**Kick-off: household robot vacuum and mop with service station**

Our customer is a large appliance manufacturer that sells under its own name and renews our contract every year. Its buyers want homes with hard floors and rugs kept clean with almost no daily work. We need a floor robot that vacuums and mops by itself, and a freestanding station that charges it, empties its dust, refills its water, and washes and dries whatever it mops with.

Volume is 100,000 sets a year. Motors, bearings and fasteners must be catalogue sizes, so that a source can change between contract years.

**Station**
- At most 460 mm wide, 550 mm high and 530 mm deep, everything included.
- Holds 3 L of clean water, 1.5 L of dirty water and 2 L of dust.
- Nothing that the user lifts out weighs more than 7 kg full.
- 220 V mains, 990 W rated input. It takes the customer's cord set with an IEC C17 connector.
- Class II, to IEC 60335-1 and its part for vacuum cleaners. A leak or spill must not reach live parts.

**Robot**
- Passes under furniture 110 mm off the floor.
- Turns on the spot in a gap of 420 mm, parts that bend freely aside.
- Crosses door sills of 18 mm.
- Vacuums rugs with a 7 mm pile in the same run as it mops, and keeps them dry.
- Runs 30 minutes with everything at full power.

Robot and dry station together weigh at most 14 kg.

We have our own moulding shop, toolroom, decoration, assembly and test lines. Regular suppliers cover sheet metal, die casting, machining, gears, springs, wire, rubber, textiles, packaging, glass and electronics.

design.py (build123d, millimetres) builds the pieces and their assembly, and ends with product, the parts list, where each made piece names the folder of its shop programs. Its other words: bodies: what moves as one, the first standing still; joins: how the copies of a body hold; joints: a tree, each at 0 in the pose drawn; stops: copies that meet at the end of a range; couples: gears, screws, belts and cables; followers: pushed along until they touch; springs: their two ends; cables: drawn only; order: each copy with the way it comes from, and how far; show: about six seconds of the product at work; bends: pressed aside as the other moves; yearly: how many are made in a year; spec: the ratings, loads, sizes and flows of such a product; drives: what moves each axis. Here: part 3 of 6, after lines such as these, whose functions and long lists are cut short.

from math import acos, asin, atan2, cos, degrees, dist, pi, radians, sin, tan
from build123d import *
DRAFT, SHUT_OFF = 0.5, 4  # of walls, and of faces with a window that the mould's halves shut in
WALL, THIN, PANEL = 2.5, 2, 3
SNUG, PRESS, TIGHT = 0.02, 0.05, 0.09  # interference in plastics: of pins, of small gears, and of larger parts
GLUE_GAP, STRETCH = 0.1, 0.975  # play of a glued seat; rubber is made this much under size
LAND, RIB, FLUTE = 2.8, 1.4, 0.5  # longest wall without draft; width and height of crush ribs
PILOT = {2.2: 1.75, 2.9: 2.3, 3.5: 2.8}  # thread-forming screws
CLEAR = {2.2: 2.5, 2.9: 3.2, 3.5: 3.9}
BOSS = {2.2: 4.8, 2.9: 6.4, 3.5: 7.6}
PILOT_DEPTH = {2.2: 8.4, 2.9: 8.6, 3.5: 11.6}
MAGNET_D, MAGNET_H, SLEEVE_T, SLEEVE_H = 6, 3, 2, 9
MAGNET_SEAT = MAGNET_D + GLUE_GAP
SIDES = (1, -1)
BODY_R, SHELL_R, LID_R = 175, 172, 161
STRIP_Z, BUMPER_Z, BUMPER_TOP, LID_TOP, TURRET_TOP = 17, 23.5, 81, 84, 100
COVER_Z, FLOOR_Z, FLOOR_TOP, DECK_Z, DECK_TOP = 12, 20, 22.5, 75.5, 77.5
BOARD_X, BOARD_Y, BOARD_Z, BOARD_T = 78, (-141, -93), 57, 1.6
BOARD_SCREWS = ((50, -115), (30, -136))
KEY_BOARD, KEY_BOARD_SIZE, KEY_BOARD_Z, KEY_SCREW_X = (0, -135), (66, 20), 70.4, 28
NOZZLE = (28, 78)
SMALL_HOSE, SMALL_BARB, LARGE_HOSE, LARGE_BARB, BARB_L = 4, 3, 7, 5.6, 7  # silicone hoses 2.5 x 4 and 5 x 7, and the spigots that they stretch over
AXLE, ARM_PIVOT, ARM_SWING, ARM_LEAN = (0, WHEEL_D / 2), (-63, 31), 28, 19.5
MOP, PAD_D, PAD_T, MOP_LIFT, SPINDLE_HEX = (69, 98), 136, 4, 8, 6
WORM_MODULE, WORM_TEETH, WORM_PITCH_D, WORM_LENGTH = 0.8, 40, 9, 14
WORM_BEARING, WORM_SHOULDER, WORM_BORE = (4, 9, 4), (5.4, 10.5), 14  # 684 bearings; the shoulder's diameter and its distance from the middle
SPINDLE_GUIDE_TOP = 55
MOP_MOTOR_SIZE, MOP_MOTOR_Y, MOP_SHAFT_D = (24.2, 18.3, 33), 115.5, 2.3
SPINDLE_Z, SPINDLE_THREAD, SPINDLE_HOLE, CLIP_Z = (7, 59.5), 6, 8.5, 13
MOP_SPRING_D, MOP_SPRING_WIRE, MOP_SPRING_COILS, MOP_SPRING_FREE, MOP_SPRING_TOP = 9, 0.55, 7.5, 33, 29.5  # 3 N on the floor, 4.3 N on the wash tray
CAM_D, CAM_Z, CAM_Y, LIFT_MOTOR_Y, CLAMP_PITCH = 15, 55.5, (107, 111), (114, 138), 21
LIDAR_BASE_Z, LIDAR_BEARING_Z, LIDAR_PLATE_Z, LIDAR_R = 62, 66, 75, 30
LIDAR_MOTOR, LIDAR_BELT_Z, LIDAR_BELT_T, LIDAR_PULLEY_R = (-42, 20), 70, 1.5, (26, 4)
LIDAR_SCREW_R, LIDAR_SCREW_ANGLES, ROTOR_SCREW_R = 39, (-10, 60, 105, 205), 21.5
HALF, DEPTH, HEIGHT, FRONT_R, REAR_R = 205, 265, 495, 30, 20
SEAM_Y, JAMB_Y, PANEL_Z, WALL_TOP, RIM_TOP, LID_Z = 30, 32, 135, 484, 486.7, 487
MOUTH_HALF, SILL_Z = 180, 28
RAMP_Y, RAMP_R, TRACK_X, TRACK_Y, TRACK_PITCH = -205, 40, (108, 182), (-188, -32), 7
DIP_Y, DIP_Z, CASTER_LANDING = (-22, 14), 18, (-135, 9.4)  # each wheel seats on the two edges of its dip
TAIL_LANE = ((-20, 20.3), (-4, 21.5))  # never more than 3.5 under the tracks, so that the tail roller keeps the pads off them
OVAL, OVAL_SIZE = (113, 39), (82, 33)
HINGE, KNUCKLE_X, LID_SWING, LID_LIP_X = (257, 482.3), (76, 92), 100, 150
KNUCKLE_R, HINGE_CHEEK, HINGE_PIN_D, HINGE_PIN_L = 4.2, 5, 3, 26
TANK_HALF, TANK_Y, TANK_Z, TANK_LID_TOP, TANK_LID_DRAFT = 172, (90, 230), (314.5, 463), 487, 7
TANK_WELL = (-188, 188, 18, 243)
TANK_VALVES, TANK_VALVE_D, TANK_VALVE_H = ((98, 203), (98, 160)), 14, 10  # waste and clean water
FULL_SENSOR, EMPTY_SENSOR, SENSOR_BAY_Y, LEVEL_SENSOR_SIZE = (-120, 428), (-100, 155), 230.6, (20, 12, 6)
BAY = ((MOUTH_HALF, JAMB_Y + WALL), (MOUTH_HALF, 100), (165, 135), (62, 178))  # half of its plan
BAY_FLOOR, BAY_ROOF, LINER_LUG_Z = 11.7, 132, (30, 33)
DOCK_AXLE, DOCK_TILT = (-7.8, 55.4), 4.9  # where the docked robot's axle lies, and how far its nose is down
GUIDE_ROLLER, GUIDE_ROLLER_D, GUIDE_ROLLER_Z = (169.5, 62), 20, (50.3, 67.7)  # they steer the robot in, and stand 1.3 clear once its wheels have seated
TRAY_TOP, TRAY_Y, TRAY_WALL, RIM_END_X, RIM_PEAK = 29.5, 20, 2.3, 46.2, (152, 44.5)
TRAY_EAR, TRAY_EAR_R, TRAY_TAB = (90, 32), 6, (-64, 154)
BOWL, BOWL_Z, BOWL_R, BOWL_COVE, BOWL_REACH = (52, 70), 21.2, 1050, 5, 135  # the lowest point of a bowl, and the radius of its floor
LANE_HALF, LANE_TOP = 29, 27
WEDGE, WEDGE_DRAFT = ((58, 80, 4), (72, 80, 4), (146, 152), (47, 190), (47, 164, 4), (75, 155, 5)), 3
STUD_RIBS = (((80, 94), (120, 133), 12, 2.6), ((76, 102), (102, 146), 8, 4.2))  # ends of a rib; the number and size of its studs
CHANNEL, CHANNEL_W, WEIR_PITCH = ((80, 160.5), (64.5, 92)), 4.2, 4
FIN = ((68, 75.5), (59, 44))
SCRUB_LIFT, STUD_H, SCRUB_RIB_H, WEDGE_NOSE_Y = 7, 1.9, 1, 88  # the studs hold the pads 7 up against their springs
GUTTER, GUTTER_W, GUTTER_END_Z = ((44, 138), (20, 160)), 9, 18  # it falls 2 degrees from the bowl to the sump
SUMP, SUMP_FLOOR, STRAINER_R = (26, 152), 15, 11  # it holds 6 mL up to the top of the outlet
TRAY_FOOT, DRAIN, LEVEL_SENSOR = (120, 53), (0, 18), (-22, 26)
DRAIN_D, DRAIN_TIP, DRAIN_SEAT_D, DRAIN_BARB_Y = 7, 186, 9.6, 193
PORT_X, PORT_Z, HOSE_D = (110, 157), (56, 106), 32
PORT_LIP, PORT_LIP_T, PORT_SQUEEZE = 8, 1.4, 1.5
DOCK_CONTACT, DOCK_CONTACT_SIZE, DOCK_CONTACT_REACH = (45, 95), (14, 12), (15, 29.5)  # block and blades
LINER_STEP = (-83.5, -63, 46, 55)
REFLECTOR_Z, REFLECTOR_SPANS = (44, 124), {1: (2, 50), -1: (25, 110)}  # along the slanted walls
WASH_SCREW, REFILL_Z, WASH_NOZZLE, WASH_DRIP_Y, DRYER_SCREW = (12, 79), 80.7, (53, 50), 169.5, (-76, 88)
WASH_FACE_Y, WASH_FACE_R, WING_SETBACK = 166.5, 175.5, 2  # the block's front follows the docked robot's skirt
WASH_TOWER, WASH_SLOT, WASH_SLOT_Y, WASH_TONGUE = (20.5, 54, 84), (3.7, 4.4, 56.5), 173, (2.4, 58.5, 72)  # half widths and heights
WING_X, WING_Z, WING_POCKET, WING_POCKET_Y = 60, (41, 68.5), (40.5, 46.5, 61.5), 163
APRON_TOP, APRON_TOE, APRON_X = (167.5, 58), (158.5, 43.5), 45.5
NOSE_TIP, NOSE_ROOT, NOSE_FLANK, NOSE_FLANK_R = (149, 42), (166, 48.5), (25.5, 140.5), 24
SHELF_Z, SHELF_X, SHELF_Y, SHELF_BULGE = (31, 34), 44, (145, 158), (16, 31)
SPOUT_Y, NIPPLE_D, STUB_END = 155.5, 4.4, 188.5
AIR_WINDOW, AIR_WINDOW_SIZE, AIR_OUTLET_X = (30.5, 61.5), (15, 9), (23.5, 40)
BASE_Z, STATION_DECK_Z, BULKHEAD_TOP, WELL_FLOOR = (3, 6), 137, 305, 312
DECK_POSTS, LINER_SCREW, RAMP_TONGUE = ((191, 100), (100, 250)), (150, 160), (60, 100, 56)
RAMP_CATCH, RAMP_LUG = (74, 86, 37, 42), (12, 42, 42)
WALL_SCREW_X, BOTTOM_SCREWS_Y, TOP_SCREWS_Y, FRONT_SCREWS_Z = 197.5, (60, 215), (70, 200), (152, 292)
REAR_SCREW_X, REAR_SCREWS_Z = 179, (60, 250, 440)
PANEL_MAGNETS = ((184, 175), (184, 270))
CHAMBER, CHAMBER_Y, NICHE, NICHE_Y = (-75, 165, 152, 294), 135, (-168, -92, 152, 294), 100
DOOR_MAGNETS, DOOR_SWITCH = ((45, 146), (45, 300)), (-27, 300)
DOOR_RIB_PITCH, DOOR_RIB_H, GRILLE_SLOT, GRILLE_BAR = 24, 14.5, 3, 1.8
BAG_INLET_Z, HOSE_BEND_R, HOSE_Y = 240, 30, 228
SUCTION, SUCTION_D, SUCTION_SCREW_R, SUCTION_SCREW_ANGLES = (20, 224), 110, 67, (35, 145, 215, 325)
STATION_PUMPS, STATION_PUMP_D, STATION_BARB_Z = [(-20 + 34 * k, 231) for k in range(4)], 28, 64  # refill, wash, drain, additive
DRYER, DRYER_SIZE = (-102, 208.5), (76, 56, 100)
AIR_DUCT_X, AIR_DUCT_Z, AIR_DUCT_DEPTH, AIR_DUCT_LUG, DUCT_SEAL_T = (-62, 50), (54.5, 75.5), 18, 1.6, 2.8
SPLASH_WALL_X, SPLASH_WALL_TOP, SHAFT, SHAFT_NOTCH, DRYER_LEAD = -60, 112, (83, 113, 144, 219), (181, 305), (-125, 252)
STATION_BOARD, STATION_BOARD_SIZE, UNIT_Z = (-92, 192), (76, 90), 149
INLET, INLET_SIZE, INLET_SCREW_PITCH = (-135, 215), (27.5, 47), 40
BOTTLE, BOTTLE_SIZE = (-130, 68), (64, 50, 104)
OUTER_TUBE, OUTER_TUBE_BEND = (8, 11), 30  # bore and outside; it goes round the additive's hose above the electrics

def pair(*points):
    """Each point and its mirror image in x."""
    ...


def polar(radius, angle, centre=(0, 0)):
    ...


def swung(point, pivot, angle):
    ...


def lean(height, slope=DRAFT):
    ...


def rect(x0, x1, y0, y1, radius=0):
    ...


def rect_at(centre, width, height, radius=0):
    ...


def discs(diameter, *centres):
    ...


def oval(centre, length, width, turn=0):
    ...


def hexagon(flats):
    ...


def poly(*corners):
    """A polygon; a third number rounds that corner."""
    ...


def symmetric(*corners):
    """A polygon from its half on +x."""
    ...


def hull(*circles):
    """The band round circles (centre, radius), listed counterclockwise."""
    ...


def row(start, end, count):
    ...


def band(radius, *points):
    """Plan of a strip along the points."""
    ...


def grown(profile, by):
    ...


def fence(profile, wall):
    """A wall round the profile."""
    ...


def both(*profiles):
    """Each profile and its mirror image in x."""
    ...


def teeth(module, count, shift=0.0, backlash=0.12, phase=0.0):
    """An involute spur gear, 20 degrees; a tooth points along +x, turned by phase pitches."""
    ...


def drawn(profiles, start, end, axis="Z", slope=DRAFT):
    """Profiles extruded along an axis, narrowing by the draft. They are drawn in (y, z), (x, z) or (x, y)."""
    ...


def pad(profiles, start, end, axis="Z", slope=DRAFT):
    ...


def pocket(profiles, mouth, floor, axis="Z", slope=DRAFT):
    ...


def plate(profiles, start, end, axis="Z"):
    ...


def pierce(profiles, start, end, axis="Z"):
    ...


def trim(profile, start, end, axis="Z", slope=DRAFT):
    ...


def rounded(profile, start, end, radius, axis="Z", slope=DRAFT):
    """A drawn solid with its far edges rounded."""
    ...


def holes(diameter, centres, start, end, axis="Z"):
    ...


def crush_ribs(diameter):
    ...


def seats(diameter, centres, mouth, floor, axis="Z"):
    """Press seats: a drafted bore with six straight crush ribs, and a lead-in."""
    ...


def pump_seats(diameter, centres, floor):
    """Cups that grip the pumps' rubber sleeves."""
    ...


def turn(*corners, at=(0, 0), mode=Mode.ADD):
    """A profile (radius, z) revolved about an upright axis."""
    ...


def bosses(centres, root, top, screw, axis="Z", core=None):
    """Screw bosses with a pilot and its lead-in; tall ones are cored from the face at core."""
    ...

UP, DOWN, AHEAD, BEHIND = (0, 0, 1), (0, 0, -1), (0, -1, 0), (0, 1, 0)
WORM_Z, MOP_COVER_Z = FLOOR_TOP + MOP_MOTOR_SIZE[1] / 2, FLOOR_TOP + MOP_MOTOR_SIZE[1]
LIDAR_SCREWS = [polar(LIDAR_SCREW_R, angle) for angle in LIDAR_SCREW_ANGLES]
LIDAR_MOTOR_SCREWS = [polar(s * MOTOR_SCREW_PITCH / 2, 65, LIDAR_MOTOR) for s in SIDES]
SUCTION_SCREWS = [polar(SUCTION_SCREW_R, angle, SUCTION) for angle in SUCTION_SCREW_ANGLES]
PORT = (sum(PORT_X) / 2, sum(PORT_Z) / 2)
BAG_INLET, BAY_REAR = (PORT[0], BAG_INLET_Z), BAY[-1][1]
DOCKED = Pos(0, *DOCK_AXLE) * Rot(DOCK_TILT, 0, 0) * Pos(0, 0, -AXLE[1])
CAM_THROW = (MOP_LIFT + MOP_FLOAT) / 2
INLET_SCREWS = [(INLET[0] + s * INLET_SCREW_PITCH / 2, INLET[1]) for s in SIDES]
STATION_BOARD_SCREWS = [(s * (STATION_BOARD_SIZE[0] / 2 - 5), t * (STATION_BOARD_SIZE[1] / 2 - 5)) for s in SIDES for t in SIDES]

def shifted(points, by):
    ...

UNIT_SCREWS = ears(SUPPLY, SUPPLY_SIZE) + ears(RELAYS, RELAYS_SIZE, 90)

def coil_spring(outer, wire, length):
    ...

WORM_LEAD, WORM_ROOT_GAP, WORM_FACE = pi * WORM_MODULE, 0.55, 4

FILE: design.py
WORM_END, WORM_JOURNAL_D = WORM_SHOULDER[1] + WORM_BEARING[2], WORM_BEARING[0] + 0.006  # m5


def make_worm():
    tip, root, half = WORM_PITCH_D / 2 + WORM_MODULE, WORM_PITCH_D / 2 - 1.25 * WORM_MODULE, WORM_LENGTH / 2
    flare = WORM_ROOT_GAP / 2 + lean(tip + 0.2 - root, 20)
    section = Plane.XZ * poly((root, -WORM_ROOT_GAP / 2), (tip + 0.2, -flare), (tip + 0.2, flare), (root, WORM_ROOT_GAP / 2))
    groove = Solid.sweep(section.face(), Edge.make_helix(WORM_LEAD, WORM_LEAD, root), is_frenet=True)
    with BuildPart() as worm:
        plate(discs(2 * tip), -half, half)
        for k in range(-4, 4):
            add(Pos(0, 0, k * WORM_LEAD) * groove, mode=Mode.SUBTRACT)
        plate(discs(WORM_SHOULDER[0]), -WORM_SHOULDER[1], WORM_SHOULDER[1])
        plate(discs(WORM_JOURNAL_D), -WORM_END, WORM_END)
        bore, floor = MOP_SHAFT_D / 2 - 0.01, WORM_END - WORM_BORE
        turn((0, WORM_END), (bore, WORM_END), (bore, floor), (0, floor - 0.7), mode=Mode.SUBTRACT)
    return worm.part


def make_worm_wheel():
    """Greased; the teeth are right-hand helical, at the worm's lead angle."""
    low, top, face = FLOOR_TOP, MOP_COVER_Z, WORM_FACE
    twist = degrees(face * WORM_MODULE / WORM_PITCH_D / (WORM_MODULE * WORM_TEETH / 2))
    rims = [Pos(0, 0, WORM_Z + s * face / 2) * Rot(0, 0, s * twist / 2) * teeth(WORM_MODULE, WORM_TEETH, phase=0.5).outer_wire() for s in (-1, 1)]
    with BuildPart() as wheel:
        add(Solid.make_loft(rims, ruled=True))
        plate(discs(17), low + 5, top - 5)
        plate(discs(15 - FLUTE) + (discs(15 + TIGHT) & (Sketch() + crush_ribs(15))), low, top)  # crush ribs for the 6802 bearings
        pad(hexagon(SPINDLE_HEX + 2.9), top, SPINDLE_GUIDE_TOP, slope=0.6)  # guides the spindle up to just under the cam's disc
        pocket(discs(10.2), low, MOP_SPRING_TOP)
        pocket(hexagon(SPINDLE_HEX + 0.56), SPINDLE_GUIDE_TOP, MOP_SPRING_TOP)
        pocket(discs(1.8, *[polar(5.5, 30 + 60 * k) for k in range(6)]), top, MOP_SPRING_TOP + 1.6, slope=1)
    return wheel.part


CLIP_GROOVE = (4, 0.75)  # DIN 6799 size 4


def make_spindle():
    low, top = SPINDLE_Z
    with BuildPart() as spindle:
        plate(hexagon(SPINDLE_HEX), low, top)
        pierce(discs(8) - discs(CLIP_GROOVE[0]), CLIP_Z, CLIP_Z + CLIP_GROOVE[1])
        holes(3, [(0, 0)], top, top - SPINDLE_THREAD)  # M3
        turn((0, top), (1.25, top), (1.25, top - SPINDLE_HOLE), (0, top - SPINDLE_HOLE - 0.75), mode=Mode.SUBTRACT)
    return spindle.part


def make_lift_disc():
    with BuildPart() as disc:
        plate(discs(30), 0, THIN)
        plate(discs(10) - hexagon(SPINDLE_HEX + 0.2), 0, -2)
        holes(3.2, [(0, 0)], 0, THIN)
    return disc.part


def d_shaft(diameter):
    return discs(diameter) - rect(diameter / 2 - 0.5, 3, -3, 3)


def make_lift_cam():
    width = CAM_Y[1] - CAM_Y[0]
    with BuildPart() as cam:
        plate(discs(CAM_D, (CAM_THROW, 0)), 0, width)
        pierce(d_shaft(3 - PRESS), 0, width)
        pocket(discs(6, (6.8, 0)), width, 1.5)
    return cam.part


MOP_SPRING_Z = (CLIP_Z + 0.7, MOP_SPRING_TOP)


def make_mop_spring():
    return coil_spring(MOP_SPRING_D, MOP_SPRING_WIRE, MOP_SPRING_Z[1] - MOP_SPRING_Z[0])


def make_mop_disc():
    top, socket, gutter = PAD_T + THIN, SPINDLE_Z[0], dist(NOZZLE, MOP)
    with BuildPart() as disc:
        plate(discs(PAD_D - 8), PAD_T, top)
        plate(discs(12), PAD_T, PAD_T - 1.5)
        pad(discs(12), top, CLIP_Z - 1)
        plate([fence(discs(2 * gutter + d), 1.4) for d in (-11, 8)], top, top + 2.5)  # gutter under the nozzle
        plate([Rot(0, 0, 60 * k) * rect(5, gutter - 5, -0.7, 0.7) for k in range(6)], top, top + 2.5)
        holes(4, [polar(gutter, 30 * k) for k in range(12)], PAD_T, top)
        pierce(hexagon(SPINDLE_HEX + 0.2), CLIP_Z, socket)
        holes(MAGNET_SEAT, [(0, 0)], socket, socket - MAGNET_H)
    return disc.part


def make_mop_pad():
    with BuildPart() as cloth:
        plate(discs(PAD_D) - discs(36), 0, PAD_T)
    return cloth.part


# ================================================================ robot: lidar
ROTOR_SCREWS = [[polar(ROTOR_SCREW_R, a + turn_by) for a in (0, 180)] for turn_by in (0, 90)]  # range finder, hood


def make_lidar_base():
    top = LIDAR_BASE_Z + THIN
    with BuildPart() as base:
        plate(hull(((0, 0), 30), (LIDAR_MOTOR, 13)) + [hull((p, 4), ((0, 0), 12)) for p in LIDAR_SCREWS], LIDAR_BASE_Z, top)
        plate(discs(23), top, LIDAR_BEARING_Z)
        pad(discs(20 - FLUTE), LIDAR_BEARING_Z, LIDAR_BEARING_Z + 7, slope=1)
        with BuildPart():  # crush ribs for the 6804 bearing
            pad(crush_ribs(20), LIDAR_BEARING_Z, LIDAR_BEARING_Z + 7, slope=1)
            radius = 10 + TIGHT / 2
            turn((0, LIDAR_BEARING_Z), (radius, LIDAR_BEARING_Z), (radius, LIDAR_BEARING_Z + 6.5), (9.5, LIDAR_BEARING_Z + 7), (0, LIDAR_BEARING_Z + 7), mode=Mode.INTERSECT)
        pocket(discs(16), LIDAR_BASE_Z, LIDAR_BEARING_Z + 3)
        pierce([discs(6), discs(6.5, LIDAR_MOTOR), discs(2.2, *LIDAR_MOTOR_SCREWS), discs(CLEAR[2.9], *LIDAR_SCREWS)], LIDAR_BASE_Z, LIDAR_BEARING_Z + 7)
        holes(15 + GLUE_GAP, [(0, 0)], LIDAR_BEARING_Z + 7, LIDAR_BEARING_Z + 4.5)
    return base.part


def make_lidar_rotor():
    low, under, floor, z = LIDAR_BEARING_Z, LIDAR_PLATE_Z, LIDAR_PULLEY_R[0], LIDAR_BELT_Z
    with BuildPart() as rotor:
        plate(discs(2 * LIDAR_R), under, under + THIN)
        turn((floor - 1.6, under), (floor + 1, under), (floor + 1, z + 1.6), (floor, z + 0.9), (floor, z - 0.9), (floor + 1, z - 1.6), (floor + 1, z - 2.6), (floor - 1.5, z - 2.6))
        turn((14.3, under), (18.6, under), (18.4, low), (14.5, low))
        seats(32 - TIGHT, [(0, 0)], low, low + 7)  # 6804 bearing
        pad(discs(BOSS[2.2], *ROTOR_SCREWS[0]) + both(rect(17.5, floor - 0.8, -2, 2)), under, z - 2.2, slope=1)
        pocket(discs(PILOT[2.2] + 0.08, *ROTOR_SCREWS[0]), under + THIN, under + THIN - PILOT_DEPTH[2.2], slope=0.7)
        pierce([discs(CLEAR[2.2], *ROTOR_SCREWS[1]), discs(6), discs(3, (0, -12.4))], under, under + THIN)
    return rotor.part


LIDAR_EYES = pair((9, 88.5))


def make_lidar_hood():
    low, top = LIDAR_PLATE_Z + THIN, TURRET_TOP - 4
    with BuildPart() as cover:
        turn((LIDAR_R, low), (LIDAR_R - 0.3, top, 2), (0, top), (0, top - 1.6), (LIDAR_R - 1.9, top - 1.6), (LIDAR_R - 1.6, low))
        bosses(ROTOR_SCREWS[1], top - 1.6, low, 2.2)
        holes(8, LIDAR_EYES, 25, 31, "Y")
    return cover.part


# ================================================================ boards
def bare_board(outline, screws, hole):
    with BuildPart() as board:
        plate(outline, 0, BOARD_T)
        holes(hole, screws, 0, BOARD_T)
    return board.part


def make_main_board():
    return bare_board(rect(-BOARD_X, BOARD_X, *BOARD_Y, 2), pair(*BOARD_SCREWS), 3.2)


def make_key_board():
    return bare_board(rect_at((0, 0), *KEY_BOARD_SIZE, 2), pair((KEY_SCREW_X, 0)), 2.7)


def make_station_board():
    return bare_board(rect_at((0, 0), *STATION_BOARD_SIZE, 2), STATION_BOARD_SCREWS, 3.2)


# ================================================================ station: skin
def tower_plan(inset=0.0):
    return symmetric((HALF - inset, inset, FRONT_R - inset), (HALF - inset, DEPTH - inset, REAR_R - inset))


def make_front_panel():
    posts, end = pair(*PANEL_MAGNETS), JAMB_Y - 0.1
    with BuildPart() as panel:
        plate(tower_plan(), PANEL_Z, WALL_TOP - 0.2)
        trim(rect(-HALF - 1, HALF + 1, PANEL_Z, WALL_TOP - 0.2), SEAM_Y - 0.3, -1, "Y")
        with BuildPart(mode=Mode.SUBTRACT):
            plate(tower_plan(PANEL), PANEL_Z, WALL_TOP)
            trim(rect(-HALF, HALF, PANEL_Z + WALL, WALL_TOP + 5), SEAM_Y, -1, "Y")
        # ribs and the posts of the magnets
        pad([rect(-178, 178, z - 0.8, z + 0.8) for z in (215, 320, 400, 470)], PANEL, 12, "Y")
        with BuildPart():
            pad(discs(10, *posts), 2, end, "Y")
            trim(tower_plan(1), PANEL_Z, WALL_TOP, slope=0)
        holes(MAGNET_SEAT, posts, end, end - MAGNET_H, "Y")
        pocket(discs(5, *posts), end - MAGNET_H, 5, "Y")
    return panel.part


def make_side_wall(side):
    inner, boss = HALF - PANEL, BOSS[3.5] - 0.6
    depth, tip = PILOT_DEPTH[3.5], WALL_SCREW_X - 3.6
    with BuildPart() as wall:
        plate((tower_plan() - tower_plan(PANEL)) & rect(HALF - REAR_R, HALF, SEAM_Y, DEPTH), 0, WALL_TOP)
        # screw blocks and ribs
        pad([*[rect_at((y, BASE_Z[1] + 6.5), boss, 13) for y in BOTTOM_SCREWS_Y], *[rect_at((y, WALL_TOP - 6.5), boss, 13) for y in TOP_SCREWS_Y],
             *[rect_at((JAMB_Y + WALL + 6.5, z), 13, boss) for z in FRONT_SCREWS_Z]], inner, tip, "X")
        with BuildPart():
            pad([rect_at((DEPTH - PANEL - 6.5, z), 13, boss) for z in REAR_SCREWS_Z], HALF - 1, REAR_SCREW_X - 3.6, "X")
            trim(tower_plan(1), 0, WALL_TOP, slope=0)
        pad([*[rect(48, 240, z - 0.8, z + 0.8) for z in (90, 200, 330, 410)], rect(164.2, 165.8, 90, 410)], inner, inner - 3, "X")
        holes(PILOT[3.5], [(WALL_SCREW_X, y) for y in BOTTOM_SCREWS_Y], BASE_Z[1], BASE_Z[1] + depth)
        holes(PILOT[3.5], [(WALL_SCREW_X, y) for y in TOP_SCREWS_Y], WALL_TOP, WALL_TOP - depth)
        holes(PILOT[3.5], [(WALL_SCREW_X, z) for z in FRONT_SCREWS_Z], JAMB_Y + WALL, JAMB_Y + WALL + depth, "Y")
        holes(PILOT[3.5], [(REAR_SCREW_X, z) for z in REAR_SCREWS_Z], DEPTH - PANEL, DEPTH - PANEL - depth, "Y")
        if side > 0:
            pierce(oval(OVAL, *[v - 4 for v in OVAL_SIZE]), inner, HALF, "X")
    return wall.part if side > 0 else mirror(wall.part, Plane.YZ)


def make_right_wall():
    return make_side_wall(1)


def make_left_wall():
    return make_side_wall(-1)


def make_oval_insert():
    length, height = OVAL_SIZE
    with BuildPart() as insert:
        plate(oval((0, 0), length, height), 0, 0.8)
        pad(oval((0, 0), length, height), 0.8, 1.4, slope=40)
        pierce(fence(oval((0, 0), length - 7, height - 7), 1), 1.4, 1.1)
        plate(oval((0, 0), length - 4 + TIGHT, height - 4 + TIGHT) - oval((0, 0), length - 7, height - 7), 0, -PANEL)
    return insert.part


def make_rear_cover():
    half, inner = HALF - REAR_R - 0.6, DEPTH - PANEL  # the seam has room for the gate
    louvres = [oval((x, z), 50, 4) for x in (SUCTION[0] - 30, SUCTION[0] + 30) for z in range(SUCTION[1] - 40, SUCTION[1] + 41, 10)]
    louvres += [oval((DRYER[0], z), 56, 4) for z in range(40, 101, 10)]
    with BuildPart() as cover:
        plate(rect(-half, half, 0, WALL_TOP - 0.2), inner, DEPTH, "Y")
        pad([rect(-165, 165, z - 0.8, z + 0.8) for z in (20, 160, 290, 360, 430)], inner, inner - 3, "Y")
        pierce([*louvres, grown(rect_at(INLET, *INLET_SIZE), 0.2), discs(CLEAR[3.5], *pair(*[(REAR_SCREW_X, z) for z in REAR_SCREWS_Z]))], inner, DEPTH, "Y")
        pierce(both(rect(HINGE_BLOCK[0] - 0.3, HINGE_BLOCK[1] + 0.3, HINGE_BLOCK[2] - 0.3, WALL_TOP)), inner, DEPTH, "Y")
        pad(discs(BOSS[2.9] + 0.2, *INLET_SCREWS), inner, DEPTH - PILOT_DEPTH[2.9] - 1.5, "Y")
        pocket(discs(PILOT[2.9] + 0.08, *INLET_SCREWS), DEPTH, DEPTH - PILOT_DEPTH[2.9], "Y", 0.7)
    return cover.part


HEEL = (polar(KNUCKLE_R, -18, HINGE), (DEPTH - 0.3, HEIGHT - WALL))  # the face of a knuckle that stops the open lid
HINGE_BLOCK = (KNUCKLE_X[0] - HINGE_CHEEK, KNUCKLE_X[1] + HINGE_CHEEK, HINGE[1] - 14)  # its ends and its underside


def make_tank_well():
    opening, (y, z), (x0, x1, low), wall = rect(*TANK_WELL, 22), HINGE, HINGE_BLOCK, TANK_WELL[3]
    (root_y, root_z), tip = (swung(point, HINGE, -LID_SWING) for point in HEEL)
    slot = poly(tip, (root_y - 0.6, root_z - 0.5), (y - 12, RIM_TOP + 0.5), (y - 12, HEIGHT), (tip[0], HEIGHT))
    with BuildPart() as well:
        plate(tower_plan(), WALL_TOP, RIM_TOP)
        add(rounded(grown(opening, WALL), WALL_TOP, WELL_FLOOR, 4))
        fillet(well.faces().filter_by(Plane.XY).filter_by_position(Axis.Z, WALL_TOP - 0.1, WALL_TOP + 0.1)[0].inner_wires()[0].edges(), 1.2)
        with BuildPart():  # hinge blocks
            pad(both(rect(x0, x1, wall, DEPTH)), WALL_TOP, low)
            trim(poly((wall, z - 3), (DEPTH - lean(WALL_TOP - low, SHUT_OFF), low), (DEPTH, WALL_TOP), (wall, WALL_TOP)), -HALF, HALF, "X", 0)
        with BuildPart():  # gussets lead the stop's moment down the wall
            pad(both(*[rect_at((x, y), 3.4, 40) for x in (x0 + 2, (x0 + x1) / 2, x1 - 2)]), z - 2, z - 122)
            trim(poly((wall, z - 2), (y + 4.5, low + 2.5), (y + 4.5, low), (wall, z - 122)), -HALF, HALF, "X", 0)
        add(rounded(opening, RIM_TOP, WELL_FLOOR + WALL, 1.5), mode=Mode.SUBTRACT)
        plate(discs(17.2, HINGE) & rect(0, DEPTH, RIM_TOP, HEIGHT), -KNUCKLE_X[0] + 0.3, KNUCKLE_X[0] - 0.3, "X")
        pocket(rect(-x0, x0, y - 4, y + 4), WALL_TOP, RIM_TOP + 1, slope=10)
        with BuildPart(mode=Mode.SUBTRACT):
            pad(both(rect(KNUCKLE_X[0] - 0.4, KNUCKLE_X[1] + 0.4, wall, DEPTH + 5)), HEIGHT, low)
            trim(slot, -HALF, HALF, "X", 0)
        for side in SIDES:
            holes(HINGE_PIN_D - SNUG, [HINGE], side * (x0 - 0.5), side * x1, "X")
        # rests for the lid, screw holes, tank guides and valve sockets
        plate(both(rect(140, 160, 0.6, WALL + 1)), RIM_TOP, LID_Z)
        holes(CLEAR[3.5], pair(*[(WALL_SCREW_X, v) for v in TOP_SCREWS_Y]), WALL_TOP, RIM_TOP)
        pad(fence(grown(tank_plan(), -0.6), THIN) - rect(30 - TANK_HALF, TANK_HALF - 30, 0, DEPTH) - rect(-HALF, HALF, TANK_Y[0] + 30, TANK_Y[1] - 30), WELL_FLOOR + WALL, WELL_FLOOR + 14)
        holes(TANK_VALVE_D + GLUE_GAP, TANK_VALVES, WELL_FLOOR, WELL_FLOOR + WALL)
        holes(4, [(SHAFT[1] - 7, SHAFT_NOTCH[0])], WELL_FLOOR, WELL_FLOOR + WALL)  # drains the well into the shaft
        bay = rect(FULL_SENSOR[0] - 16, FULL_SENSOR[0] + 16, SENSOR_BAY_Y, wall + 0.8)  # brings the waste sensor up to the tank
        pad(bay, WELL_FLOOR, FULL_SENSOR[1] + 14)
        pocket(rect(FULL_SENSOR[0] - 16 + WALL, FULL_SENSOR[0] + 16 - WALL, SENSOR_BAY_Y + WALL, wall + 6), WELL_FLOOR, FULL_SENSOR[1] + 14 - WALL)
    return well.part


def lid_relief():
    """Behind the hinge the lid has no rim, so that it swings clear."""
    return drawn(rect(-2 * HALF, 2 * HALF, HINGE[0] - 6.1, 2 * DEPTH), LID_Z, HEIGHT - WALL, slope=SHUT_OFF)[0]


def make_station_lid():
    under, (y, z), (x0, x1) = HEIGHT - WALL, HINGE, KNUCKLE_X
    knuckle = discs(2 * KNUCKLE_R, HINGE) + poly(*HEEL, (y - 50, under), (y - 50, under - 1), (y - 11, LID_Z + 0.2), polar(KNUCKLE_R, 220, HINGE))
    with BuildPart() as lid:
        pad(tower_plan(), LID_Z, HEIGHT, slope=1)
        fillet(lid.edges().group_by(Axis.Z)[-1], 2.2)
        pocket(tower_plan(WALL), LID_Z, under, slope=1)
        add(lid_relief(), mode=Mode.SUBTRACT)
        pad(fence(symmetric((HALF - 14, 11, 20), (HALF - 14, DEPTH - 17, 14)), 1.5), under, LID_Z + 0.5)
        pad(both(rect(LID_LIP_X - 0.8, LID_LIP_X + 0.8, WALL - 0.5, 10.5)), under, LID_Z + 1)  # the ends of the finger lip
        plate(poly((y - 90, under), (y - 20, under - 1.8), (y - 6, under - 1.8), (y - 2, under)), -HALF + 16, HALF - 16, "X")  # thicker toward the hinge
        with BuildPart():
            pad(both(*[rect(x, x + 3.8, 0, DEPTH + 5) for x in (x0, (x0 + x1 - 3.8) / 2, x1 - 3.8)]), under, z - KNUCKLE_R - 1)
            trim(knuckle, -HALF, HALF, "X", 0)
        holes(HINGE_PIN_D + 0.2, [HINGE], -HALF, HALF, "X")
    return lid.part


def ramp_height(y):
    return 2.6 + (SILL_Z - 2.6) * (y - RAMP_Y) / (JAMB_Y - 14 - RAMP_Y)


def ramp_body(inset):
    """The ramp as a solid; with an inset, the room under it."""
    crest = JAMB_Y - 14
    front, rear = DIP_Y
    dip = ((front, 40), (front, ramp_height(front)), (front + 7, DIP_Z), (rear - 10, DIP_Z), (rear, SILL_Z), (rear, 40))
    middle = ((RAMP_Y + 12, 40), (RAMP_Y + 12, ramp_height(RAMP_Y + 12)), CASTER_LANDING, *TAIL_LANE, (rear, SILL_Z), (rear, 40))
    with BuildPart(mode=Mode.PRIVATE) as body:
        pad(symmetric((HALF - inset, RAMP_Y + inset, RAMP_R - inset), (HALF - inset, SEAM_Y - 0.2 - inset)), 0, 40, slope=1)
        trim(poly((RAMP_Y - 1, -9), (RAMP_Y - 1, ramp_height(RAMP_Y - 1) - inset), (crest, SILL_Z - inset), (40, SILL_Z - inset), (40, -9)), -HALF - 1, HALF + 1, "X", 0)
        for x0, x1, profile in ((-TRACK_X[0] + 2, TRACK_X[0] - 2, middle), (TRACK_X[0] + 1, TRACK_X[1], dip), (-TRACK_X[1], -TRACK_X[0] - 1, dip)):
            with BuildPart(mode=Mode.SUBTRACT):
                plate(poly(*[(y + inset * ((y > 0) - 0.5), z - inset + 0.2 * (z > 39)) for y, z in profile]), x0 - 9, x1 + 9, "X")
                trim(rect(x0 - inset - 1, x1 + inset + 1, -300, 100), 41, -5, slope=4)
    return body.part


def ramp_lugs(root):
    x0, x1, tip = RAMP_LUG
    return both(poly((x0, root), (x1, root), (x1, tip, 4), (x0, tip, 4)))


def ramp_lug_rooms():
    """Under each lug the rear wall is open."""
    return drawn(ramp_lugs(SEAM_Y - 4), BASE_Z[1] + 0.1, 0, slope=-SHUT_OFF)


def make_ramp():
    tread = [poly((y - 2.2, ramp_height(y - 2.2) - 0.3), (y + 2.2, ramp_height(y + 2.2) - 0.3), (y + 0.6, ramp_height(y) + 1.2), (y - 0.6, ramp_height(y) + 1.2))
             for y in range(TRACK_Y[0], TRACK_Y[1] + 1, TRACK_PITCH)]
    rail = poly(*[(y, ramp_height(y) + up) for y, up in ((TRACK_Y[0] - 6, -0.3), (TRACK_Y[1], -0.3), (TRACK_Y[1], 1.4), (TRACK_Y[0] - 3, 1.4))])
    with BuildPart() as ramp:
        add(ramp_body(0))
        with BuildPart(mode=Mode.SUBTRACT):  # ribs
            add(ramp_body(WALL))
            pocket([rect(x - 0.9, x + 0.9, -210, 40) for x in (-170, -145, -120, -55, 0, 55, 120, 145, 170)], 40, 0)
        for side in SIDES:
            plate(tread, side * (TRACK_X[0] + 2), side * TRACK_X[1], "X")
            plate(rail, side * (TRACK_X[0] - 1.2), side * (TRACK_X[0] + 0.6), "X")
        x0, x1, tip = RAMP_TONGUE  # tongues that slide under the base
        plate(both(poly((x0, SEAM_Y - 2), (x1, SEAM_Y - 2), (x1, tip, 5), (x0, tip, 5)) - grown(rect(*RAMP_CATCH), 0.15)), 0, BASE_Z[0] - 0.1)
        plate(ramp_lugs(SEAM_Y - 2), BASE_Z[1] + 0.1, BASE_Z[1] + WALL)  # lugs that slide over it
        add(ramp_lug_rooms(), mode=Mode.SUBTRACT)
    return ramp.part


# ================================================================ station: bay
def bay_room(out, front):
    """The bay as a solid, grown by out; it narrows to the rear for the mould."""
    corners = [(BAY[0][0], front), (BAY[1][0] - lean(BAY[1][1] - BAY[0][1]), BAY[1][1]), *BAY[2:]]
    far = lean(200)
    with BuildPart(mode=Mode.PRIVATE) as room:
        plate((grown(symmetric(*corners), out) if out else symmetric(*corners)) & rect(-200, 200, front, 200), 0, 150)
        trim(poly((30, BAY_FLOOR - out), (230, BAY_FLOOR - out + far), (230, BAY_ROOF + out - far), (30, BAY_ROOF + out)), -200, 200, "X", 0)
    return room.part


def air_windows():
    return [oval(centre, *AIR_WINDOW_SIZE) for centre in pair(AIR_WINDOW)]


def make_liner():
    (x, y), (low, top), behind = GUIDE_ROLLER, GUIDE_ROLLER_Z, BAY_REAR + WALL
    pads = both(poly((29, 116), (29, 86, 3), (35, 80, 3), (55, 80, 3), (60, 86, 3), (60, 116)))
    with BuildPart() as liner:
        add(bay_room(WALL, BAY[0][1]))
        add(bay_room(0, BAY[0][1] - 1), mode=Mode.SUBTRACT)
        with BuildPart():  # shelves of the guide rollers
            pad(both(rect(x - 6, MOUTH_HALF + 2, low - 4.9, low + 0.4), rect(x - 6, MOUTH_HALF + 2, top - 0.4, top + 4.9)), 140, y - 7, "Y")
            add(bay_room(1, BAY[0][1]), mode=Mode.INTERSECT)
        holes(3 - SNUG, pair(GUIDE_ROLLER), low - 6, top + 6)
        holes(8, pair(GUIDE_ROLLER), 0, BAY_FLOOR + 2)
        plate([p - grown(p, -1.5) for p in pads], BAY_REAR, BAY_REAR - 1.5, "Y")
        with BuildPart():  # the low step left of the wash block
            pad(rect(*LINER_STEP), BAY_REAR, BAY[2][1], "Y")
            add(bay_room(1, BAY[0][1]), mode=Mode.INTERSECT)
            add(bay_room(-1.5, BAY[0][1]), mode=Mode.SUBTRACT)
        for end in (DRYER[1] - DRYER_SIZE[1] / 2, BAY_REAR - 9):
            pad(discs(11, DRYER_SCREW), BAY_REAR - 4.5, end, "Y", 1)
        pocket(discs(7, DRYER_SCREW), BAY_REAR - 9, DRYER[1] - DRYER_SIZE[1] / 2 - 4, "Y")
        # screw lugs, and holes for port, contacts, hoses and warm air
        with BuildPart():
            pad(both(rect(LINER_SCREW[0] - 7, LINER_SCREW[0] + 7, LINER_LUG_Z[0] - 0.2, LINER_LUG_Z[1] + 0.2)), 135, LINER_SCREW[1] + 6, "Y")
            add(bay_room(1, BAY[0][1]), mode=Mode.SUBTRACT)
        pierce(both(rect(LINER_SCREW[0] - 2, LINER_SCREW[0] + 2, LINER_SCREW[1] - 2, LINER_SCREW[1] + 7)), LINER_LUG_Z[0] - 1, LINER_LUG_Z[1] + 1)
        pierce([*both(grown(rect_at(DOCK_CONTACT, *DOCK_CONTACT_SIZE), -TIGHT / 2)), discs(CLEAR[2.9], *pair(WASH_SCREW)), discs(LARGE_HOSE + 1, *pair(WASH_NOZZLE)),
                discs(3.4, DRYER_SCREW), discs(DRAIN_SEAT_D - TIGHT, DRAIN), *air_windows()], BAY_REAR - 3, behind + 6, "Y")
        pad(discs(NIPPLE_D + 0.1, (0, REFILL_Z)), BAY_REAR, BAY_REAR - 6, "Y")  # for the refill spout, and for its hose
        pad(discs(LARGE_BARB + 0.1, (0, REFILL_Z)), behind, STUB_END, "Y")
        for end in (BAY_REAR - 6, STUB_END):
            pocket(discs(2.5, (0, REFILL_Z)), end, BAY_REAR + WALL / 2, "Y")
        holes(HOSE_D, [PORT], 130, 165, "Y")
    return liner.part


def tray_plan(inset=0.0):
    plan = symmetric((MOUTH_HALF - 2, BAY[0][1] + 0.5, 10), (MOUTH_HALF - 2, 92, 40), (156, 134, 60), (60, BAY_REAR - 2, 40))
    return grown(plan, -inset) if inset else plan


def scrub_height(y):
    """The scrub ribs rise to the rear, as the docked robot's pads do."""
    tilt = radians(DOCK_TILT)
    return DOCK_AXLE[1] + (y - DOCK_AXLE[0]) * tan(tilt) - (AXLE[1] - SCRUB_LIFT) / cos(tilt) - STUD_H


def scrub_slope(up, nose=None):
    """Trims to a plane this far above that of the scrub ribs; ahead of the nose it falls away."""
    front = [(nose, scrub_height(nose) + up), (nose - 25, scrub_height(nose) + up - 22)] if nose else [(30, scrub_height(30) + up)]
    trim(poly((front[-1][0], 0), (195, 0), (195, scrub_height(195) + up), *front), -200, 200, "X", 0)

def bowl(drop):
    """All that lies above the right dished floor, lowered by drop."""
    low, top, sag = BOWL_Z - drop, RIM_PEAK[1] + 2, BOWL_R - (BOWL_R ** 2 - BOWL_REACH ** 2) ** 0.5
    with BuildPart(mode=Mode.PRIVATE) as room:
        with BuildSketch(Plane((*BOWL, 0), x_dir=(-1, 0, 0), z_dir=BEHIND)):
            with BuildLine():
                RadiusArc((0, low), (BOWL_REACH, low + sag), -BOWL_R)
                Polyline((BOWL_REACH, low + sag), (BOWL_REACH, top), (0, top), (0, low))
            make_face()
        revolve(axis=Axis((*BOWL, 0), UP))
        split(bisect_by=Plane.YZ.offset(LANE_HALF / 2))
    return room.part


def basin(wall):
    """The tray's room for water, or that with its wall: two bowls, a lane between them, and a gutter from each to the sump."""
    low, top, shoulder, gutter_end = BOWL_Z - wall, RIM_PEAK[1] + 2, LANE_HALF - 0.3 * wall, GUTTER[1][1] + 10
    plan, brim = (tray_plan(), TRAY_TOP) if wall else (tray_plan(TRAY_WALL - lean(top - TRAY_TOP, 1)), top)
    with BuildPart(mode=Mode.PRIVATE) as room:
        add(bowl(wall))
        trim(plan, brim, BAY_FLOOR, slope=1)
        if not wall:
            floor = room.faces().filter_by(GeomType.SPHERE)[0]
            fillet([edge for edge in floor.edges() if edge.center().X > BOWL[0] / 2 + 1 and edge.bounding_box().min.Z > low + 0.1], BOWL_COVE)
        mirror(about=Plane.YZ)
        pad(plan & rect(-LANE_HALF / 2 - 3, LANE_HALF / 2 + 3, 0, HALF), brim, low, slope=1)
        pierce(symmetric((0, LANE_TOP - wall), (shoulder, LANE_TOP - wall - 0.6, 8 - wall), (shoulder + 10, low - 1.5), (0, low - 1.5)), TRAY_Y, SUMP[1] + 3, "Y")
        with BuildPart():
            pad(both(band(GUTTER_W / 2 + wall, (BOWL[0] - 2, BOWL[1] - 2), *GUTTER)), TRAY_TOP, BAY_FLOOR, slope=3)
            trim(poly((BOWL[1] - 15, low), (gutter_end, GUTTER_END_Z - wall), (gutter_end, top), (BOWL[1] - 15, top)), -HALF, HALF, "X", 0)
        pad(rect(-SUMP[0] - wall, SUMP[0] + wall, SUMP[1] - wall, BAY_REAR - 2 - (0 if wall else TRAY_WALL), 4 + wall), TRAY_TOP, SUMP_FLOOR - wall, slope=1)
    return room.part


def make_tray():
    (ear_y, ear_z), (peak_y, peak_z), wedge = TRAY_EAR, RIM_PEAK, poly(*WEDGE)
    rim_line = poly((ear_y, TRAY_TOP), (BAY_REAR, TRAY_TOP), (BAY_REAR, peak_z), (peak_y, peak_z, 60), (ear_y + 14, ear_z + 1), (ear_y, ear_z))
    groove, brim, foot = band(CHANNEL_W / 2, (WASH_NOZZLE[0], WASH_DRIP_Y), *CHANNEL), STUD_H - 0.4, BOWL_Z - 3
    along = degrees(atan2(CHANNEL[0][1] - CHANNEL[1][1], CHANNEL[0][0] - CHANNEL[1][0]))
    weirs = [Pos(*polar(k * WEIR_PITCH, along, CHANNEL[1])) * Rot(0, 0, along) * rect_at((0, 0), 1.4, CHANNEL_W + 1) for k in range(1, 17)]
    with BuildPart() as tray:
        add(basin(THIN))
        plate(rect(-MOUTH_HALF - 3, MOUTH_HALF + 3, TRAY_Y, JAMB_Y - 0.3, 5.5) + rect(-MOUTH_HALF + 3, MOUTH_HALF - 3, JAMB_Y - 2, 43), SILL_Z, TRAY_TOP)
        with BuildPart():  # the rim starts with a round ear, and rises to the rear
            pad(both(tray_plan() & rect(RIM_END_X, HALF, ear_y - 10, HALF)), TRAY_TOP, peak_z + 1)
            trim(rim_line + (hull((TRAY_EAR, TRAY_EAR_R), ((ear_y, 0), TRAY_EAR_R + 1)) & rect(0, HALF, TRAY_TOP, HALF)), -HALF, HALF, "X", 0)
        pad(both(rect_at(TRAY_FOOT, 24, 1.9)), TRAY_TOP - 1, BAY_FLOOR + lean(TRAY_FOOT[1] + 0.8 - 30))  # feet
        add(basin(0), mode=Mode.SUBTRACT)
        with BuildPart():  # a raised wedge under each pad
            pad(wedge, foot, peak_z, slope=WEDGE_DRAFT)
            scrub_slope(-SCRUB_RIB_H, WEDGE_NOSE_Y)
            with BuildPart():  # its low ribs, and the fin ahead of it
                pad([*[band(size / 2 + 1, start, end) for start, end, _, size in STUD_RIBS], band(1.4, *FIN)], foot, peak_z)
                scrub_slope(0)
            with BuildPart():  # the wash water runs down this channel, and its weirs make it brim over against the pad
                pad([band(CHANNEL_W / 2 + 1.8, *CHANNEL), grown(wedge, 0.3) & rect(0, CHANNEL[0][0], CHANNEL[0][1] - 11, HALF)], foot, peak_z)
                scrub_slope(brim)
            for floor, plan in ((brim - 0.8, groove), (-SCRUB_RIB_H, groove - weirs)):
                with BuildPart(mode=Mode.SUBTRACT):
                    plate(plan, TRAY_TOP, peak_z)
                    trim(poly((30, 50), (180, 50), (180, scrub_height(180) + floor), (30, scrub_height(30) + floor)), -200, 200, "X", 0)
            add(bowl(1), mode=Mode.INTERSECT)
            trim(tray_plan(1.2), foot, peak_z, slope=0)
            mirror(about=Plane.YZ)
        with BuildPart(mode=Mode.SUBTRACT):
            pad(both(grown(wedge, -THIN)), foot, peak_z, slope=WEDGE_DRAFT)
            trim(tray_plan(TRAY_WALL), foot, peak_z)
            scrub_slope(-SCRUB_RIB_H - THIN, WEDGE_NOSE_Y + 0.7)
        for start, end, count, size in STUD_RIBS:
            with Locations(*[(x, y, scrub_height(y) + STUD_H - size / 2) for x, y in pair(*row(start, end, count))]):
                Sphere(size / 2)
                Cylinder(size / 2, 1, align=(Align.CENTER, Align.CENTER, Align.MAX))
        with BuildPart():  # the tab that the tray is lifted by
            pad(rect_at(TRAY_TAB, 7.5, 2.4), BOWL_Z + 3, peak_z)
            trim(oval((TRAY_TAB[0], TRAY_TOP), 18, 7, 90), TRAY_TAB[1] - 2, TRAY_TAB[1] + 2, "Y", 0)
        # the strainer, and the outlet that plugs into the drain socket as the tray slides home
        mouth = (DRAIN[0], BAY_REAR - 6)
        slots = [Pos(*mouth) * Rot(0, 0, angle) * rect(0, STRAINER_R + 3, -0.7, 0.7) for angle in range(190, 360, 20)]
        pad((fence(discs(2 * STRAINER_R, mouth), 1.6) & rect(-HALF, HALF, 0, BAY_REAR - 3.2)) - slots, SUMP_FLOOR, LANE_TOP)
        pad(discs(DRAIN_D + 0.1, DRAIN), BAY_REAR - 3.2, DRAIN_TIP, "Y")
        pocket(discs(DRAIN_D - 2.2, DRAIN), DRAIN_TIP, BAY_REAR - 6, "Y")
    return tray.part


def wash_face(setback):
    """Cuts away all that lies ahead of the block's face, or of one set back from it."""
    holes(2 * (WASH_FACE_R + setback), [(0, WASH_FACE_Y - WASH_FACE_R)], 0, 100)


def wash_block_body(wall):
    """Tower, wings, aprons and nose as a solid; with a wall, their hollow."""
    (half, tower_low, tower_top), (low, top), (pocket_x, _, beam_z) = WASH_TOWER, WING_Z, WING_POCKET
    (tip_y, tip_z), (root_y, root_z), back = NOSE_TIP, NOSE_ROOT, BAY_REAR
    flank = ((APRON_X - 1.4 * wall, low + wall), (pocket_x - wall, APRON_TOP[1]))
    wings = symmetric(*flank, (pocket_x - wall, beam_z + wall), (WING_X - wall, beam_z + wall), (WING_X - wall, top - wall))
    apron = poly((half + wall, low + wall), *flank, (half + wall, APRON_TOP[1]))
    slope = poly(*[(y + 1.2 * wall, z) for y, z in (APRON_TOP, APRON_TOE, (APRON_TOE[0], 0))], (back, 0), (back, APRON_TOP[1]))
    with BuildPart(mode=Mode.PRIVATE) as body:
        pad(wings, back, tip_y, "Y")
        wash_face(WING_SETBACK + wall)
        with BuildPart():
            pad(both(apron), back, tip_y, "Y")
            trim(slope, -HALF, HALF, "X", 0)
        with BuildPart():
            pad(rect(wall - half, half - wall, tower_low + wall, tower_top - wall, 1.5 - wall / 2), back, tip_y, "Y", 1)
            wash_face(wall)
        with BuildPart():  # the nose reaches in between the pads
            pad(rect(wall - half + 0.2, half - 0.2 - wall, SHELF_Z[0] + 1.2 * wall, root_z + 1 - wall), back, tip_y + wall, "Y")
            trim(poly((back, 0), (back, root_z + 0.5 - wall), (root_y, root_z - wall), (tip_y, tip_z - wall), (tip_y, 0)), -HALF, HALF, "X", 0)
            holes(2 * (NOSE_FLANK_R + wall), pair(NOSE_FLANK), 0, 100)
    return body.part


def air_outlets():
    end = APRON_TOE[0] + 5
    return drawn(both(rect(*AIR_OUTLET_X, WING_Z[0] - lean(BAY_REAR - end, SHUT_OFF), WING_Z[0] + 4.5)), BAY_REAR, end, "Y", SHUT_OFF)


def make_wash_block():
    (foot, mouth, slot_z), (tongue, tongue_low, tongue_top), (pocket_x, cheek_z, beam_z) = WASH_SLOT, WASH_TONGUE, WING_POCKET
    (x, z), back, top = WASH_NOZZLE, BAY_REAR, WASH_TOWER[2]
    slot = symmetric((foot, slot_z), (mouth, top + 1))
    with BuildPart() as block:
        add(wash_block_body(0))
        with BuildPart():  # the shelf over the tray's sump
            pad(rect(-SHELF_X, SHELF_X, *SHELF_Z), back, SHELF_Y[0], "Y")
            trim(symmetric((SHELF_BULGE[0], SHELF_Y[0], 15), (SHELF_BULGE[1], SHELF_Y[1], 15), (HALF, SHELF_Y[1]), (HALF, back)), 0, 100, slope=0)
        # a deep pocket under the tip of each wing, with a wash nozzle in it that points down into the tray's channel
        plate(both(rect(pocket_x - 1, WING_X - 0.5, cheek_z, beam_z + 1)), back, back - WALL, "Y")
        pad(both(rect(WING_X - 2.2, WING_X, cheek_z, beam_z + 1)), back, WING_POCKET_Y, "Y")
        pad([discs(LARGE_BARB + 0.2, *pair(WASH_NOZZLE)), *both(rect(x - 2.4, x + 2.4, cheek_z - 1, z), rect(x - 1, x + 1, z, beam_z + 1))], back, WASH_DRIP_Y - 2.6, "Y")
        with BuildPart(mode=Mode.SUBTRACT):
            add(wash_block_body(THIN))
            pocket(grown(slot, 1.8), WASH_FACE_Y, back + 1, "Y")
        # the tall slot, with a tongue in it and the refill spout above that
        pocket(slot, WASH_FACE_Y - 1, WASH_SLOT_Y, "Y")
        pocket(grown(slot, -0.2) & rect(-HALF, HALF, REFILL_Z - 4.5, HALF), WASH_SLOT_Y, back, "Y")
        with BuildPart():
            pad(rect(-tongue, tongue, tongue_low, tongue_top), WASH_SLOT_Y, WASH_FACE_Y, "Y", 1)
            trim(poly((WASH_SLOT_Y, tongue_low), (WASH_FACE_Y + 0.5, tongue_low), (WASH_FACE_Y + 2, tongue_top), (WASH_SLOT_Y, tongue_top)), -HALF, HALF, "X", 0)
        # the slot's core, screw bosses, hose spigots, and the outlets of the dryer's air under the aprons
        pocket(symmetric((foot - 0.2, slot_z + 0.2), (foot, REFILL_Z - 6.5)), back, WASH_SLOT_Y + THIN, "Y", 1)
        pad(both(rect(WASH_SCREW[0] - 2.4, WASH_SCREW[0] + 2.4, WASH_SCREW[1], top - 1)), WASH_FACE_Y + 1, back, "Y")
        bosses(pair(WASH_SCREW), WASH_FACE_Y + 1, back, 2.9, "Y")
        pad(discs(LARGE_BARB + 0.2, *pair(WASH_NOZZLE)), back, STUB_END, "Y")
        pocket(discs(2.8, *pair(WASH_NOZZLE)), STUB_END, WASH_DRIP_Y - 1.2, "Y")
        holes(2, pair((x, WASH_DRIP_Y)), cheek_z - 2, z)
        add(air_outlets(), mode=Mode.SUBTRACT)
    return block.part


def make_refill_spout():
    """Soft: it bends to find the robot's valve, and its cone is pressed 1.4 into the valve's funnel."""
    length, seat_r = BAY_REAR - SPOUT_Y, NIPPLE_D * STRETCH / 2
    with BuildPart() as spout:
        turn((seat_r, 0), (3.5, 0), (3.4, length - 1.7), (1.7, length), (1, length), (1.3, length - 3), (1.5, 6.2), (seat_r, 6.2))
    return spout.part


AIR_DUCT_Y = (BAY_REAR + WALL, BAY_REAR + WALL + AIR_DUCT_DEPTH)


def air_duct_inlet():
    return rect(AIR_DUCT_Y[0] + THIN, AIR_DUCT_Y[1] - THIN - 0.5, AIR_DUCT_Z[0] + 3, AIR_DUCT_Z[1] - 3)


def make_air_duct():
    """A trough on the liner's back: it leads the dryer's air to the window behind each wing of the wash block."""
    (front, back), plan = AIR_DUCT_Y, rect(*AIR_DUCT_X, *AIR_DUCT_Z, 2.5)
    with BuildPart() as duct:
        pad(plan, front, back, "Y")
        plate(both(rect(WASH_SCREW[0] - 4.5, WASH_SCREW[0] + 4.5, AIR_DUCT_Z[1] - 1.5, WASH_SCREW[1] + 4.5, 1)), front, front + AIR_DUCT_LUG, "Y")
        pocket(grown(plan, -THIN), front, back - THIN, "Y")
        holes(CLEAR[2.9], pair(WASH_SCREW), front, back, "Y")
        pierce(air_duct_inlet(), AIR_DUCT_X[0], AIR_DUCT_X[0] + 3, "X")
    return duct.part


def make_duct_seal():
    outline = rect(*AIR_DUCT_Y, *AIR_DUCT_Z, 2.5)
    with BuildPart() as seal:
        plate(grown(outline, 1) - grown(outline, -THIN), 0, DUCT_SEAL_T)
    return seal.part


PORT_BACK, PORT_END = 132, 172


def make_dust_port():
    mouth, edge_r = rect(*PORT_X, *PORT_Z, 7), SHELL_R - PORT_SQUEEZE
    blunt = (edge_r ** 2 - (PORT_X[1] - PORT_LIP_T + 0.2) ** 2) ** 0.5  # the outer lip ends square, not in a feather
    with BuildPart() as port:
        plate(mouth, JAMB_Y + 15, PORT_BACK + PANEL, "Y")
        pierce(grown(mouth, -PANEL), JAMB_Y, PORT_BACK, "Y")
        with BuildPart(mode=Mode.SUBTRACT):  # a thin lip, which the docked robot's skirt bends
            plate(grown(mouth, -PORT_LIP_T), JAMB_Y, PORT_BACK, "Y")
            add(DOCKED * drawn(discs(2 * (SHELL_R + PORT_LIP)), 0, 120, slope=0)[0], mode=Mode.INTERSECT)
        add(DOCKED * drawn(discs(2 * edge_r) + rect(0, 200, 0, blunt), 0, 120, slope=0)[0], mode=Mode.SUBTRACT)
        plate(discs(HOSE_D / STRETCH, PORT), PORT_BACK, PORT_END, "Y")
        holes(HOSE_D - 5, [PORT], PORT_BACK - 1, PORT_END, "Y")
    return port.part


def make_guide_roller():
    height, radius = GUIDE_ROLLER_Z[1] - GUIDE_ROLLER_Z[0] - 0.7, GUIDE_ROLLER_D / 2
    with BuildPart() as roller:
        turn((1.6, height / 2), (1.7, 0), (radius - 0.3, 0, 2), (radius, height / 2), (radius - 0.3, height, 2), (1.7, height))
        for end in (0, height):
            pocket(discs(14.6) - discs(7), end, height / 2 + (1 if end else -1), slope=1)
    return roller.part


def reflector(length):
    """A plate of diamond studs that the lidar finds when it docks."""
    height, pitch = REFLECTOR_Z[1] - REFLECTOR_Z[0], 7
    spots = [(x, z) for k, z in enumerate(range(4, height - 3, 4)) for x in (4 + pitch * (i + k % 2 / 2) for i in range(20)) if x < length - 3]
    stud = drawn(poly((2.6, 0), (0, 3), (-2.6, 0), (0, -3)), 1.5, 2, slope=45)[0]
    with BuildPart() as panel:
        plate(rect(0, length, 0, height, 1), 0, 1.5)
        with Locations(*spots):
            add(stud)
    return panel.part


def make_right_reflector():
    return reflector(REFLECTOR_SPANS[1][1] - REFLECTOR_SPANS[1][0])


def make_left_reflector():
    return reflector(REFLECTOR_SPANS[-1][1] - REFLECTOR_SPANS[-1][0])


# ================================================================ station: frame
def make_base():
    low, top = BASE_Z
    plan, posts = tower_plan(PANEL + 0.3) & rect(-HALF, HALF, JAMB_Y, DEPTH), pair(*DECK_POSTS)
    with BuildPart() as base:
        plate(plan, low, top)
        plate([rect(-190, 190, y - 1, y + 1) for y in (35, 80, 135, 190, 238)] + [rect(x - 1, x + 1, 35, 238) for x in (-178, -120, -40, 40, 120, 178)], low, 0)
        x0, x1, front, rear = RAMP_CATCH  # spring fingers; their barbs hold the ramp's tongues with some 40 N
        pierce(both(rect(RAMP_TONGUE[0] - 0.2, RAMP_TONGUE[1] + 0.2, JAMB_Y, RAMP_TONGUE[2])), low, 0)
        pierce(both(rect(x0 - 2, x0, JAMB_Y - 1, rear + 24), rect(x1, x1 + 2, JAMB_Y - 1, rear + 24)), low, top)
        for side in SIDES:
            plate(poly((front, low), (front + 2.2, low - 0.9), (rear - 0.7, low - 0.9), (rear, low)), side * x0, side * x1, "X")
        pad(discs(14, *posts), top, STATION_DECK_Z)
        pocket(discs(10, *posts), low, STATION_DECK_Z - 13.5)
        holes(PILOT[3.5], posts, STATION_DECK_Z, STATION_DECK_Z - PILOT_DEPTH[3.5])
        bosses(pair(LINER_SCREW), top, LINER_LUG_Z[0], 3.5, core=low)
        pad([rect(x - 1, x + 1, 36, 44) for x in (-150, -50, 50, 150)], top, BAY_FLOOR - WALL + 0.05)  # the liner's feet
        pump_seats(STATION_PUMP_D, STATION_PUMPS, top)
        pad(fence(rect_at(DRYER, DRYER_SIZE[0] + 0.2, DRYER_SIZE[1] + 0.2), THIN), top, top + 2.5)
        pad(rect(SPLASH_WALL_X - 1.7, SPLASH_WALL_X + 1.7, AIR_DUCT_Y[1] + 2, DEPTH - 8), top, SPLASH_WALL_TOP)
        pad(rect(SPLASH_WALL_X - 1, SPLASH_WALL_X + 1, BAY_REAR + 4, AIR_DUCT_Y[1] + 3), top, top + 20)
        holes(6, [(x, 204) for x in (-36, 30, 98)], low, top)  # a leak runs out here
        holes(CLEAR[3.5], pair(*[(WALL_SCREW_X, y) for y in BOTTOM_SCREWS_Y]), low, top)
    return base.part


def make_deck():
    low, top = STATION_DECK_Z, STATION_DECK_Z + WALL
    plan = tower_plan(PANEL + 0.5) & rect(-HALF, HALF, JAMB_Y + WALL + 0.5, DEPTH)
    with BuildPart() as deck:
        plate(plan - both(rect(HALF - 7, HALF, 162, 168)), low, top)
        plate([rect(-185, 185, y - 0.9, y + 0.9) for y in (60, 110, 140)], top, top + 3)
        bosses(UNIT_SCREWS + shifted(STATION_BOARD_SCREWS, STATION_BOARD), top, UNIT_Z, 2.9)
        pierce([discs(CLEAR[3.5], *pair(*DECK_POSTS)), discs(HOSE_D + 8, (PORT[0], HOSE_Y)), discs(8, DRYER_LEAD), rect(-44, -14, 190, 250, 5),
                rect(SHAFT[0] + 4, SHAFT[1] - 4, 180, SHAFT[3] - 4, 2)], low, top)
        pad(fence(grown(rect(*SHAFT, 5), 0.2 - lean(WELL_FLOOR - top)), 1.8), top, top + 8)  # the kerb that the shaft stands in
    return deck.part


def make_hose_shaft():
    """It encloses the tank's sockets and their hoses above the deck, and leads a leak down past the electrics."""
    low, top = STATION_DECK_Z + WALL, WELL_FLOOR - 0.2
    with BuildPart() as shaft:
        pad(rect(*SHAFT, 5), top, low)
        pocket(grown(rect(*SHAFT, 5), -THIN), top, low)
        pocket(rect_at((SHAFT[0], SHAFT_NOTCH[0]), 8, OUTER_TUBE[1] + 1), top, SHAFT_NOTCH[1] - OUTER_TUBE[1] / 2, slope=2)
    return shaft.part


def make_bulkhead():
    face, back, half = JAMB_Y, JAMB_Y + WALL, HALF - PANEL - 0.8
    behind, magnets = CHAMBER_Y + WALL, pair(*PANEL_MAGNETS) + list(DOOR_MAGNETS)
    with BuildPart() as wall:
        plate(rect(-half, half, BASE_Z[1], BULKHEAD_TOP) - rect(-MOUTH_HALF, MOUTH_HALF, 0, PANEL_Z), face, back, "Y")  # its legs are the bay's jambs
        for room, depth in ((CHAMBER, CHAMBER_Y), (NICHE, NICHE_Y)):
            add(rounded(grown(rect(*room, 8), WALL), back, depth + WALL, 4, "Y"))
            add(rounded(rect(*room, 8), face, depth, 1.5, "Y"), mode=Mode.SUBTRACT)
        pad([Pos(*SUCTION) * Rot(0, 0, 45 * k) * rect(30, 66, -0.9, 0.9) for k in range(8)], CHAMBER_Y, CHAMBER_Y - 6, "Y")  # ribs keep the bag off the grille
        slots = [fence(discs(18 + 2 * k * (GRILLE_SLOT + GRILLE_BAR), SUCTION), GRILLE_SLOT) for k in range(4)]  # too narrow for a finger or the test pin
        pierce([slot - [Pos(*SUCTION) * Rot(0, 0, 45 * k) * rect(-30, 30, -0.9, 0.9) for k in range(4)] for slot in slots], CHAMBER_Y, behind, "Y")
        pad(discs(HOSE_D + 1.1, BAG_INLET), behind, behind + 12, "Y")
        pad(discs(HOSE_D + 0.1, BAG_INLET), CHAMBER_Y, CHAMBER_Y - 14, "Y")
        pocket(discs(HOSE_D - 4, BAG_INLET), CHAMBER_Y - 14, behind + 12, "Y")
        bosses(SUCTION_SCREWS, behind, behind + 12, 3.5, "Y")
        pad(discs(MAGNET_D + 3.4, *magnets), back, back + THIN, "Y")
        holes(MAGNET_SEAT, magnets, face, face + MAGNET_H, "Y")
        right, left, *upper = pair(*PANEL_MAGNETS)  # one ring and one slot place the front panel; the upper rings only shroud its posts
        plate([fence(room, 1.5) for room in (discs(10, right), oval(left, 14, 10), *[discs(14, p) for p in upper])], face, face - 2, "Y")
        holes(CLEAR[3.5], pair(*[(WALL_SCREW_X, z) for z in FRONT_SCREWS_Z]), face, back, "Y")
        spot, end = (BOTTLE[0], NICHE[3] - 3.2), NICHE_Y + WALL + BARB_L  # a spigot for the outer tube, which drains through it into the niche
        pad(discs(OUTER_TUBE[0] + 0.1, spot), NICHE_Y + 1, end, "Y")
        pocket(discs(OUTER_TUBE[0] - 2, spot), end, NICHE_Y, "Y")
    return wall.part
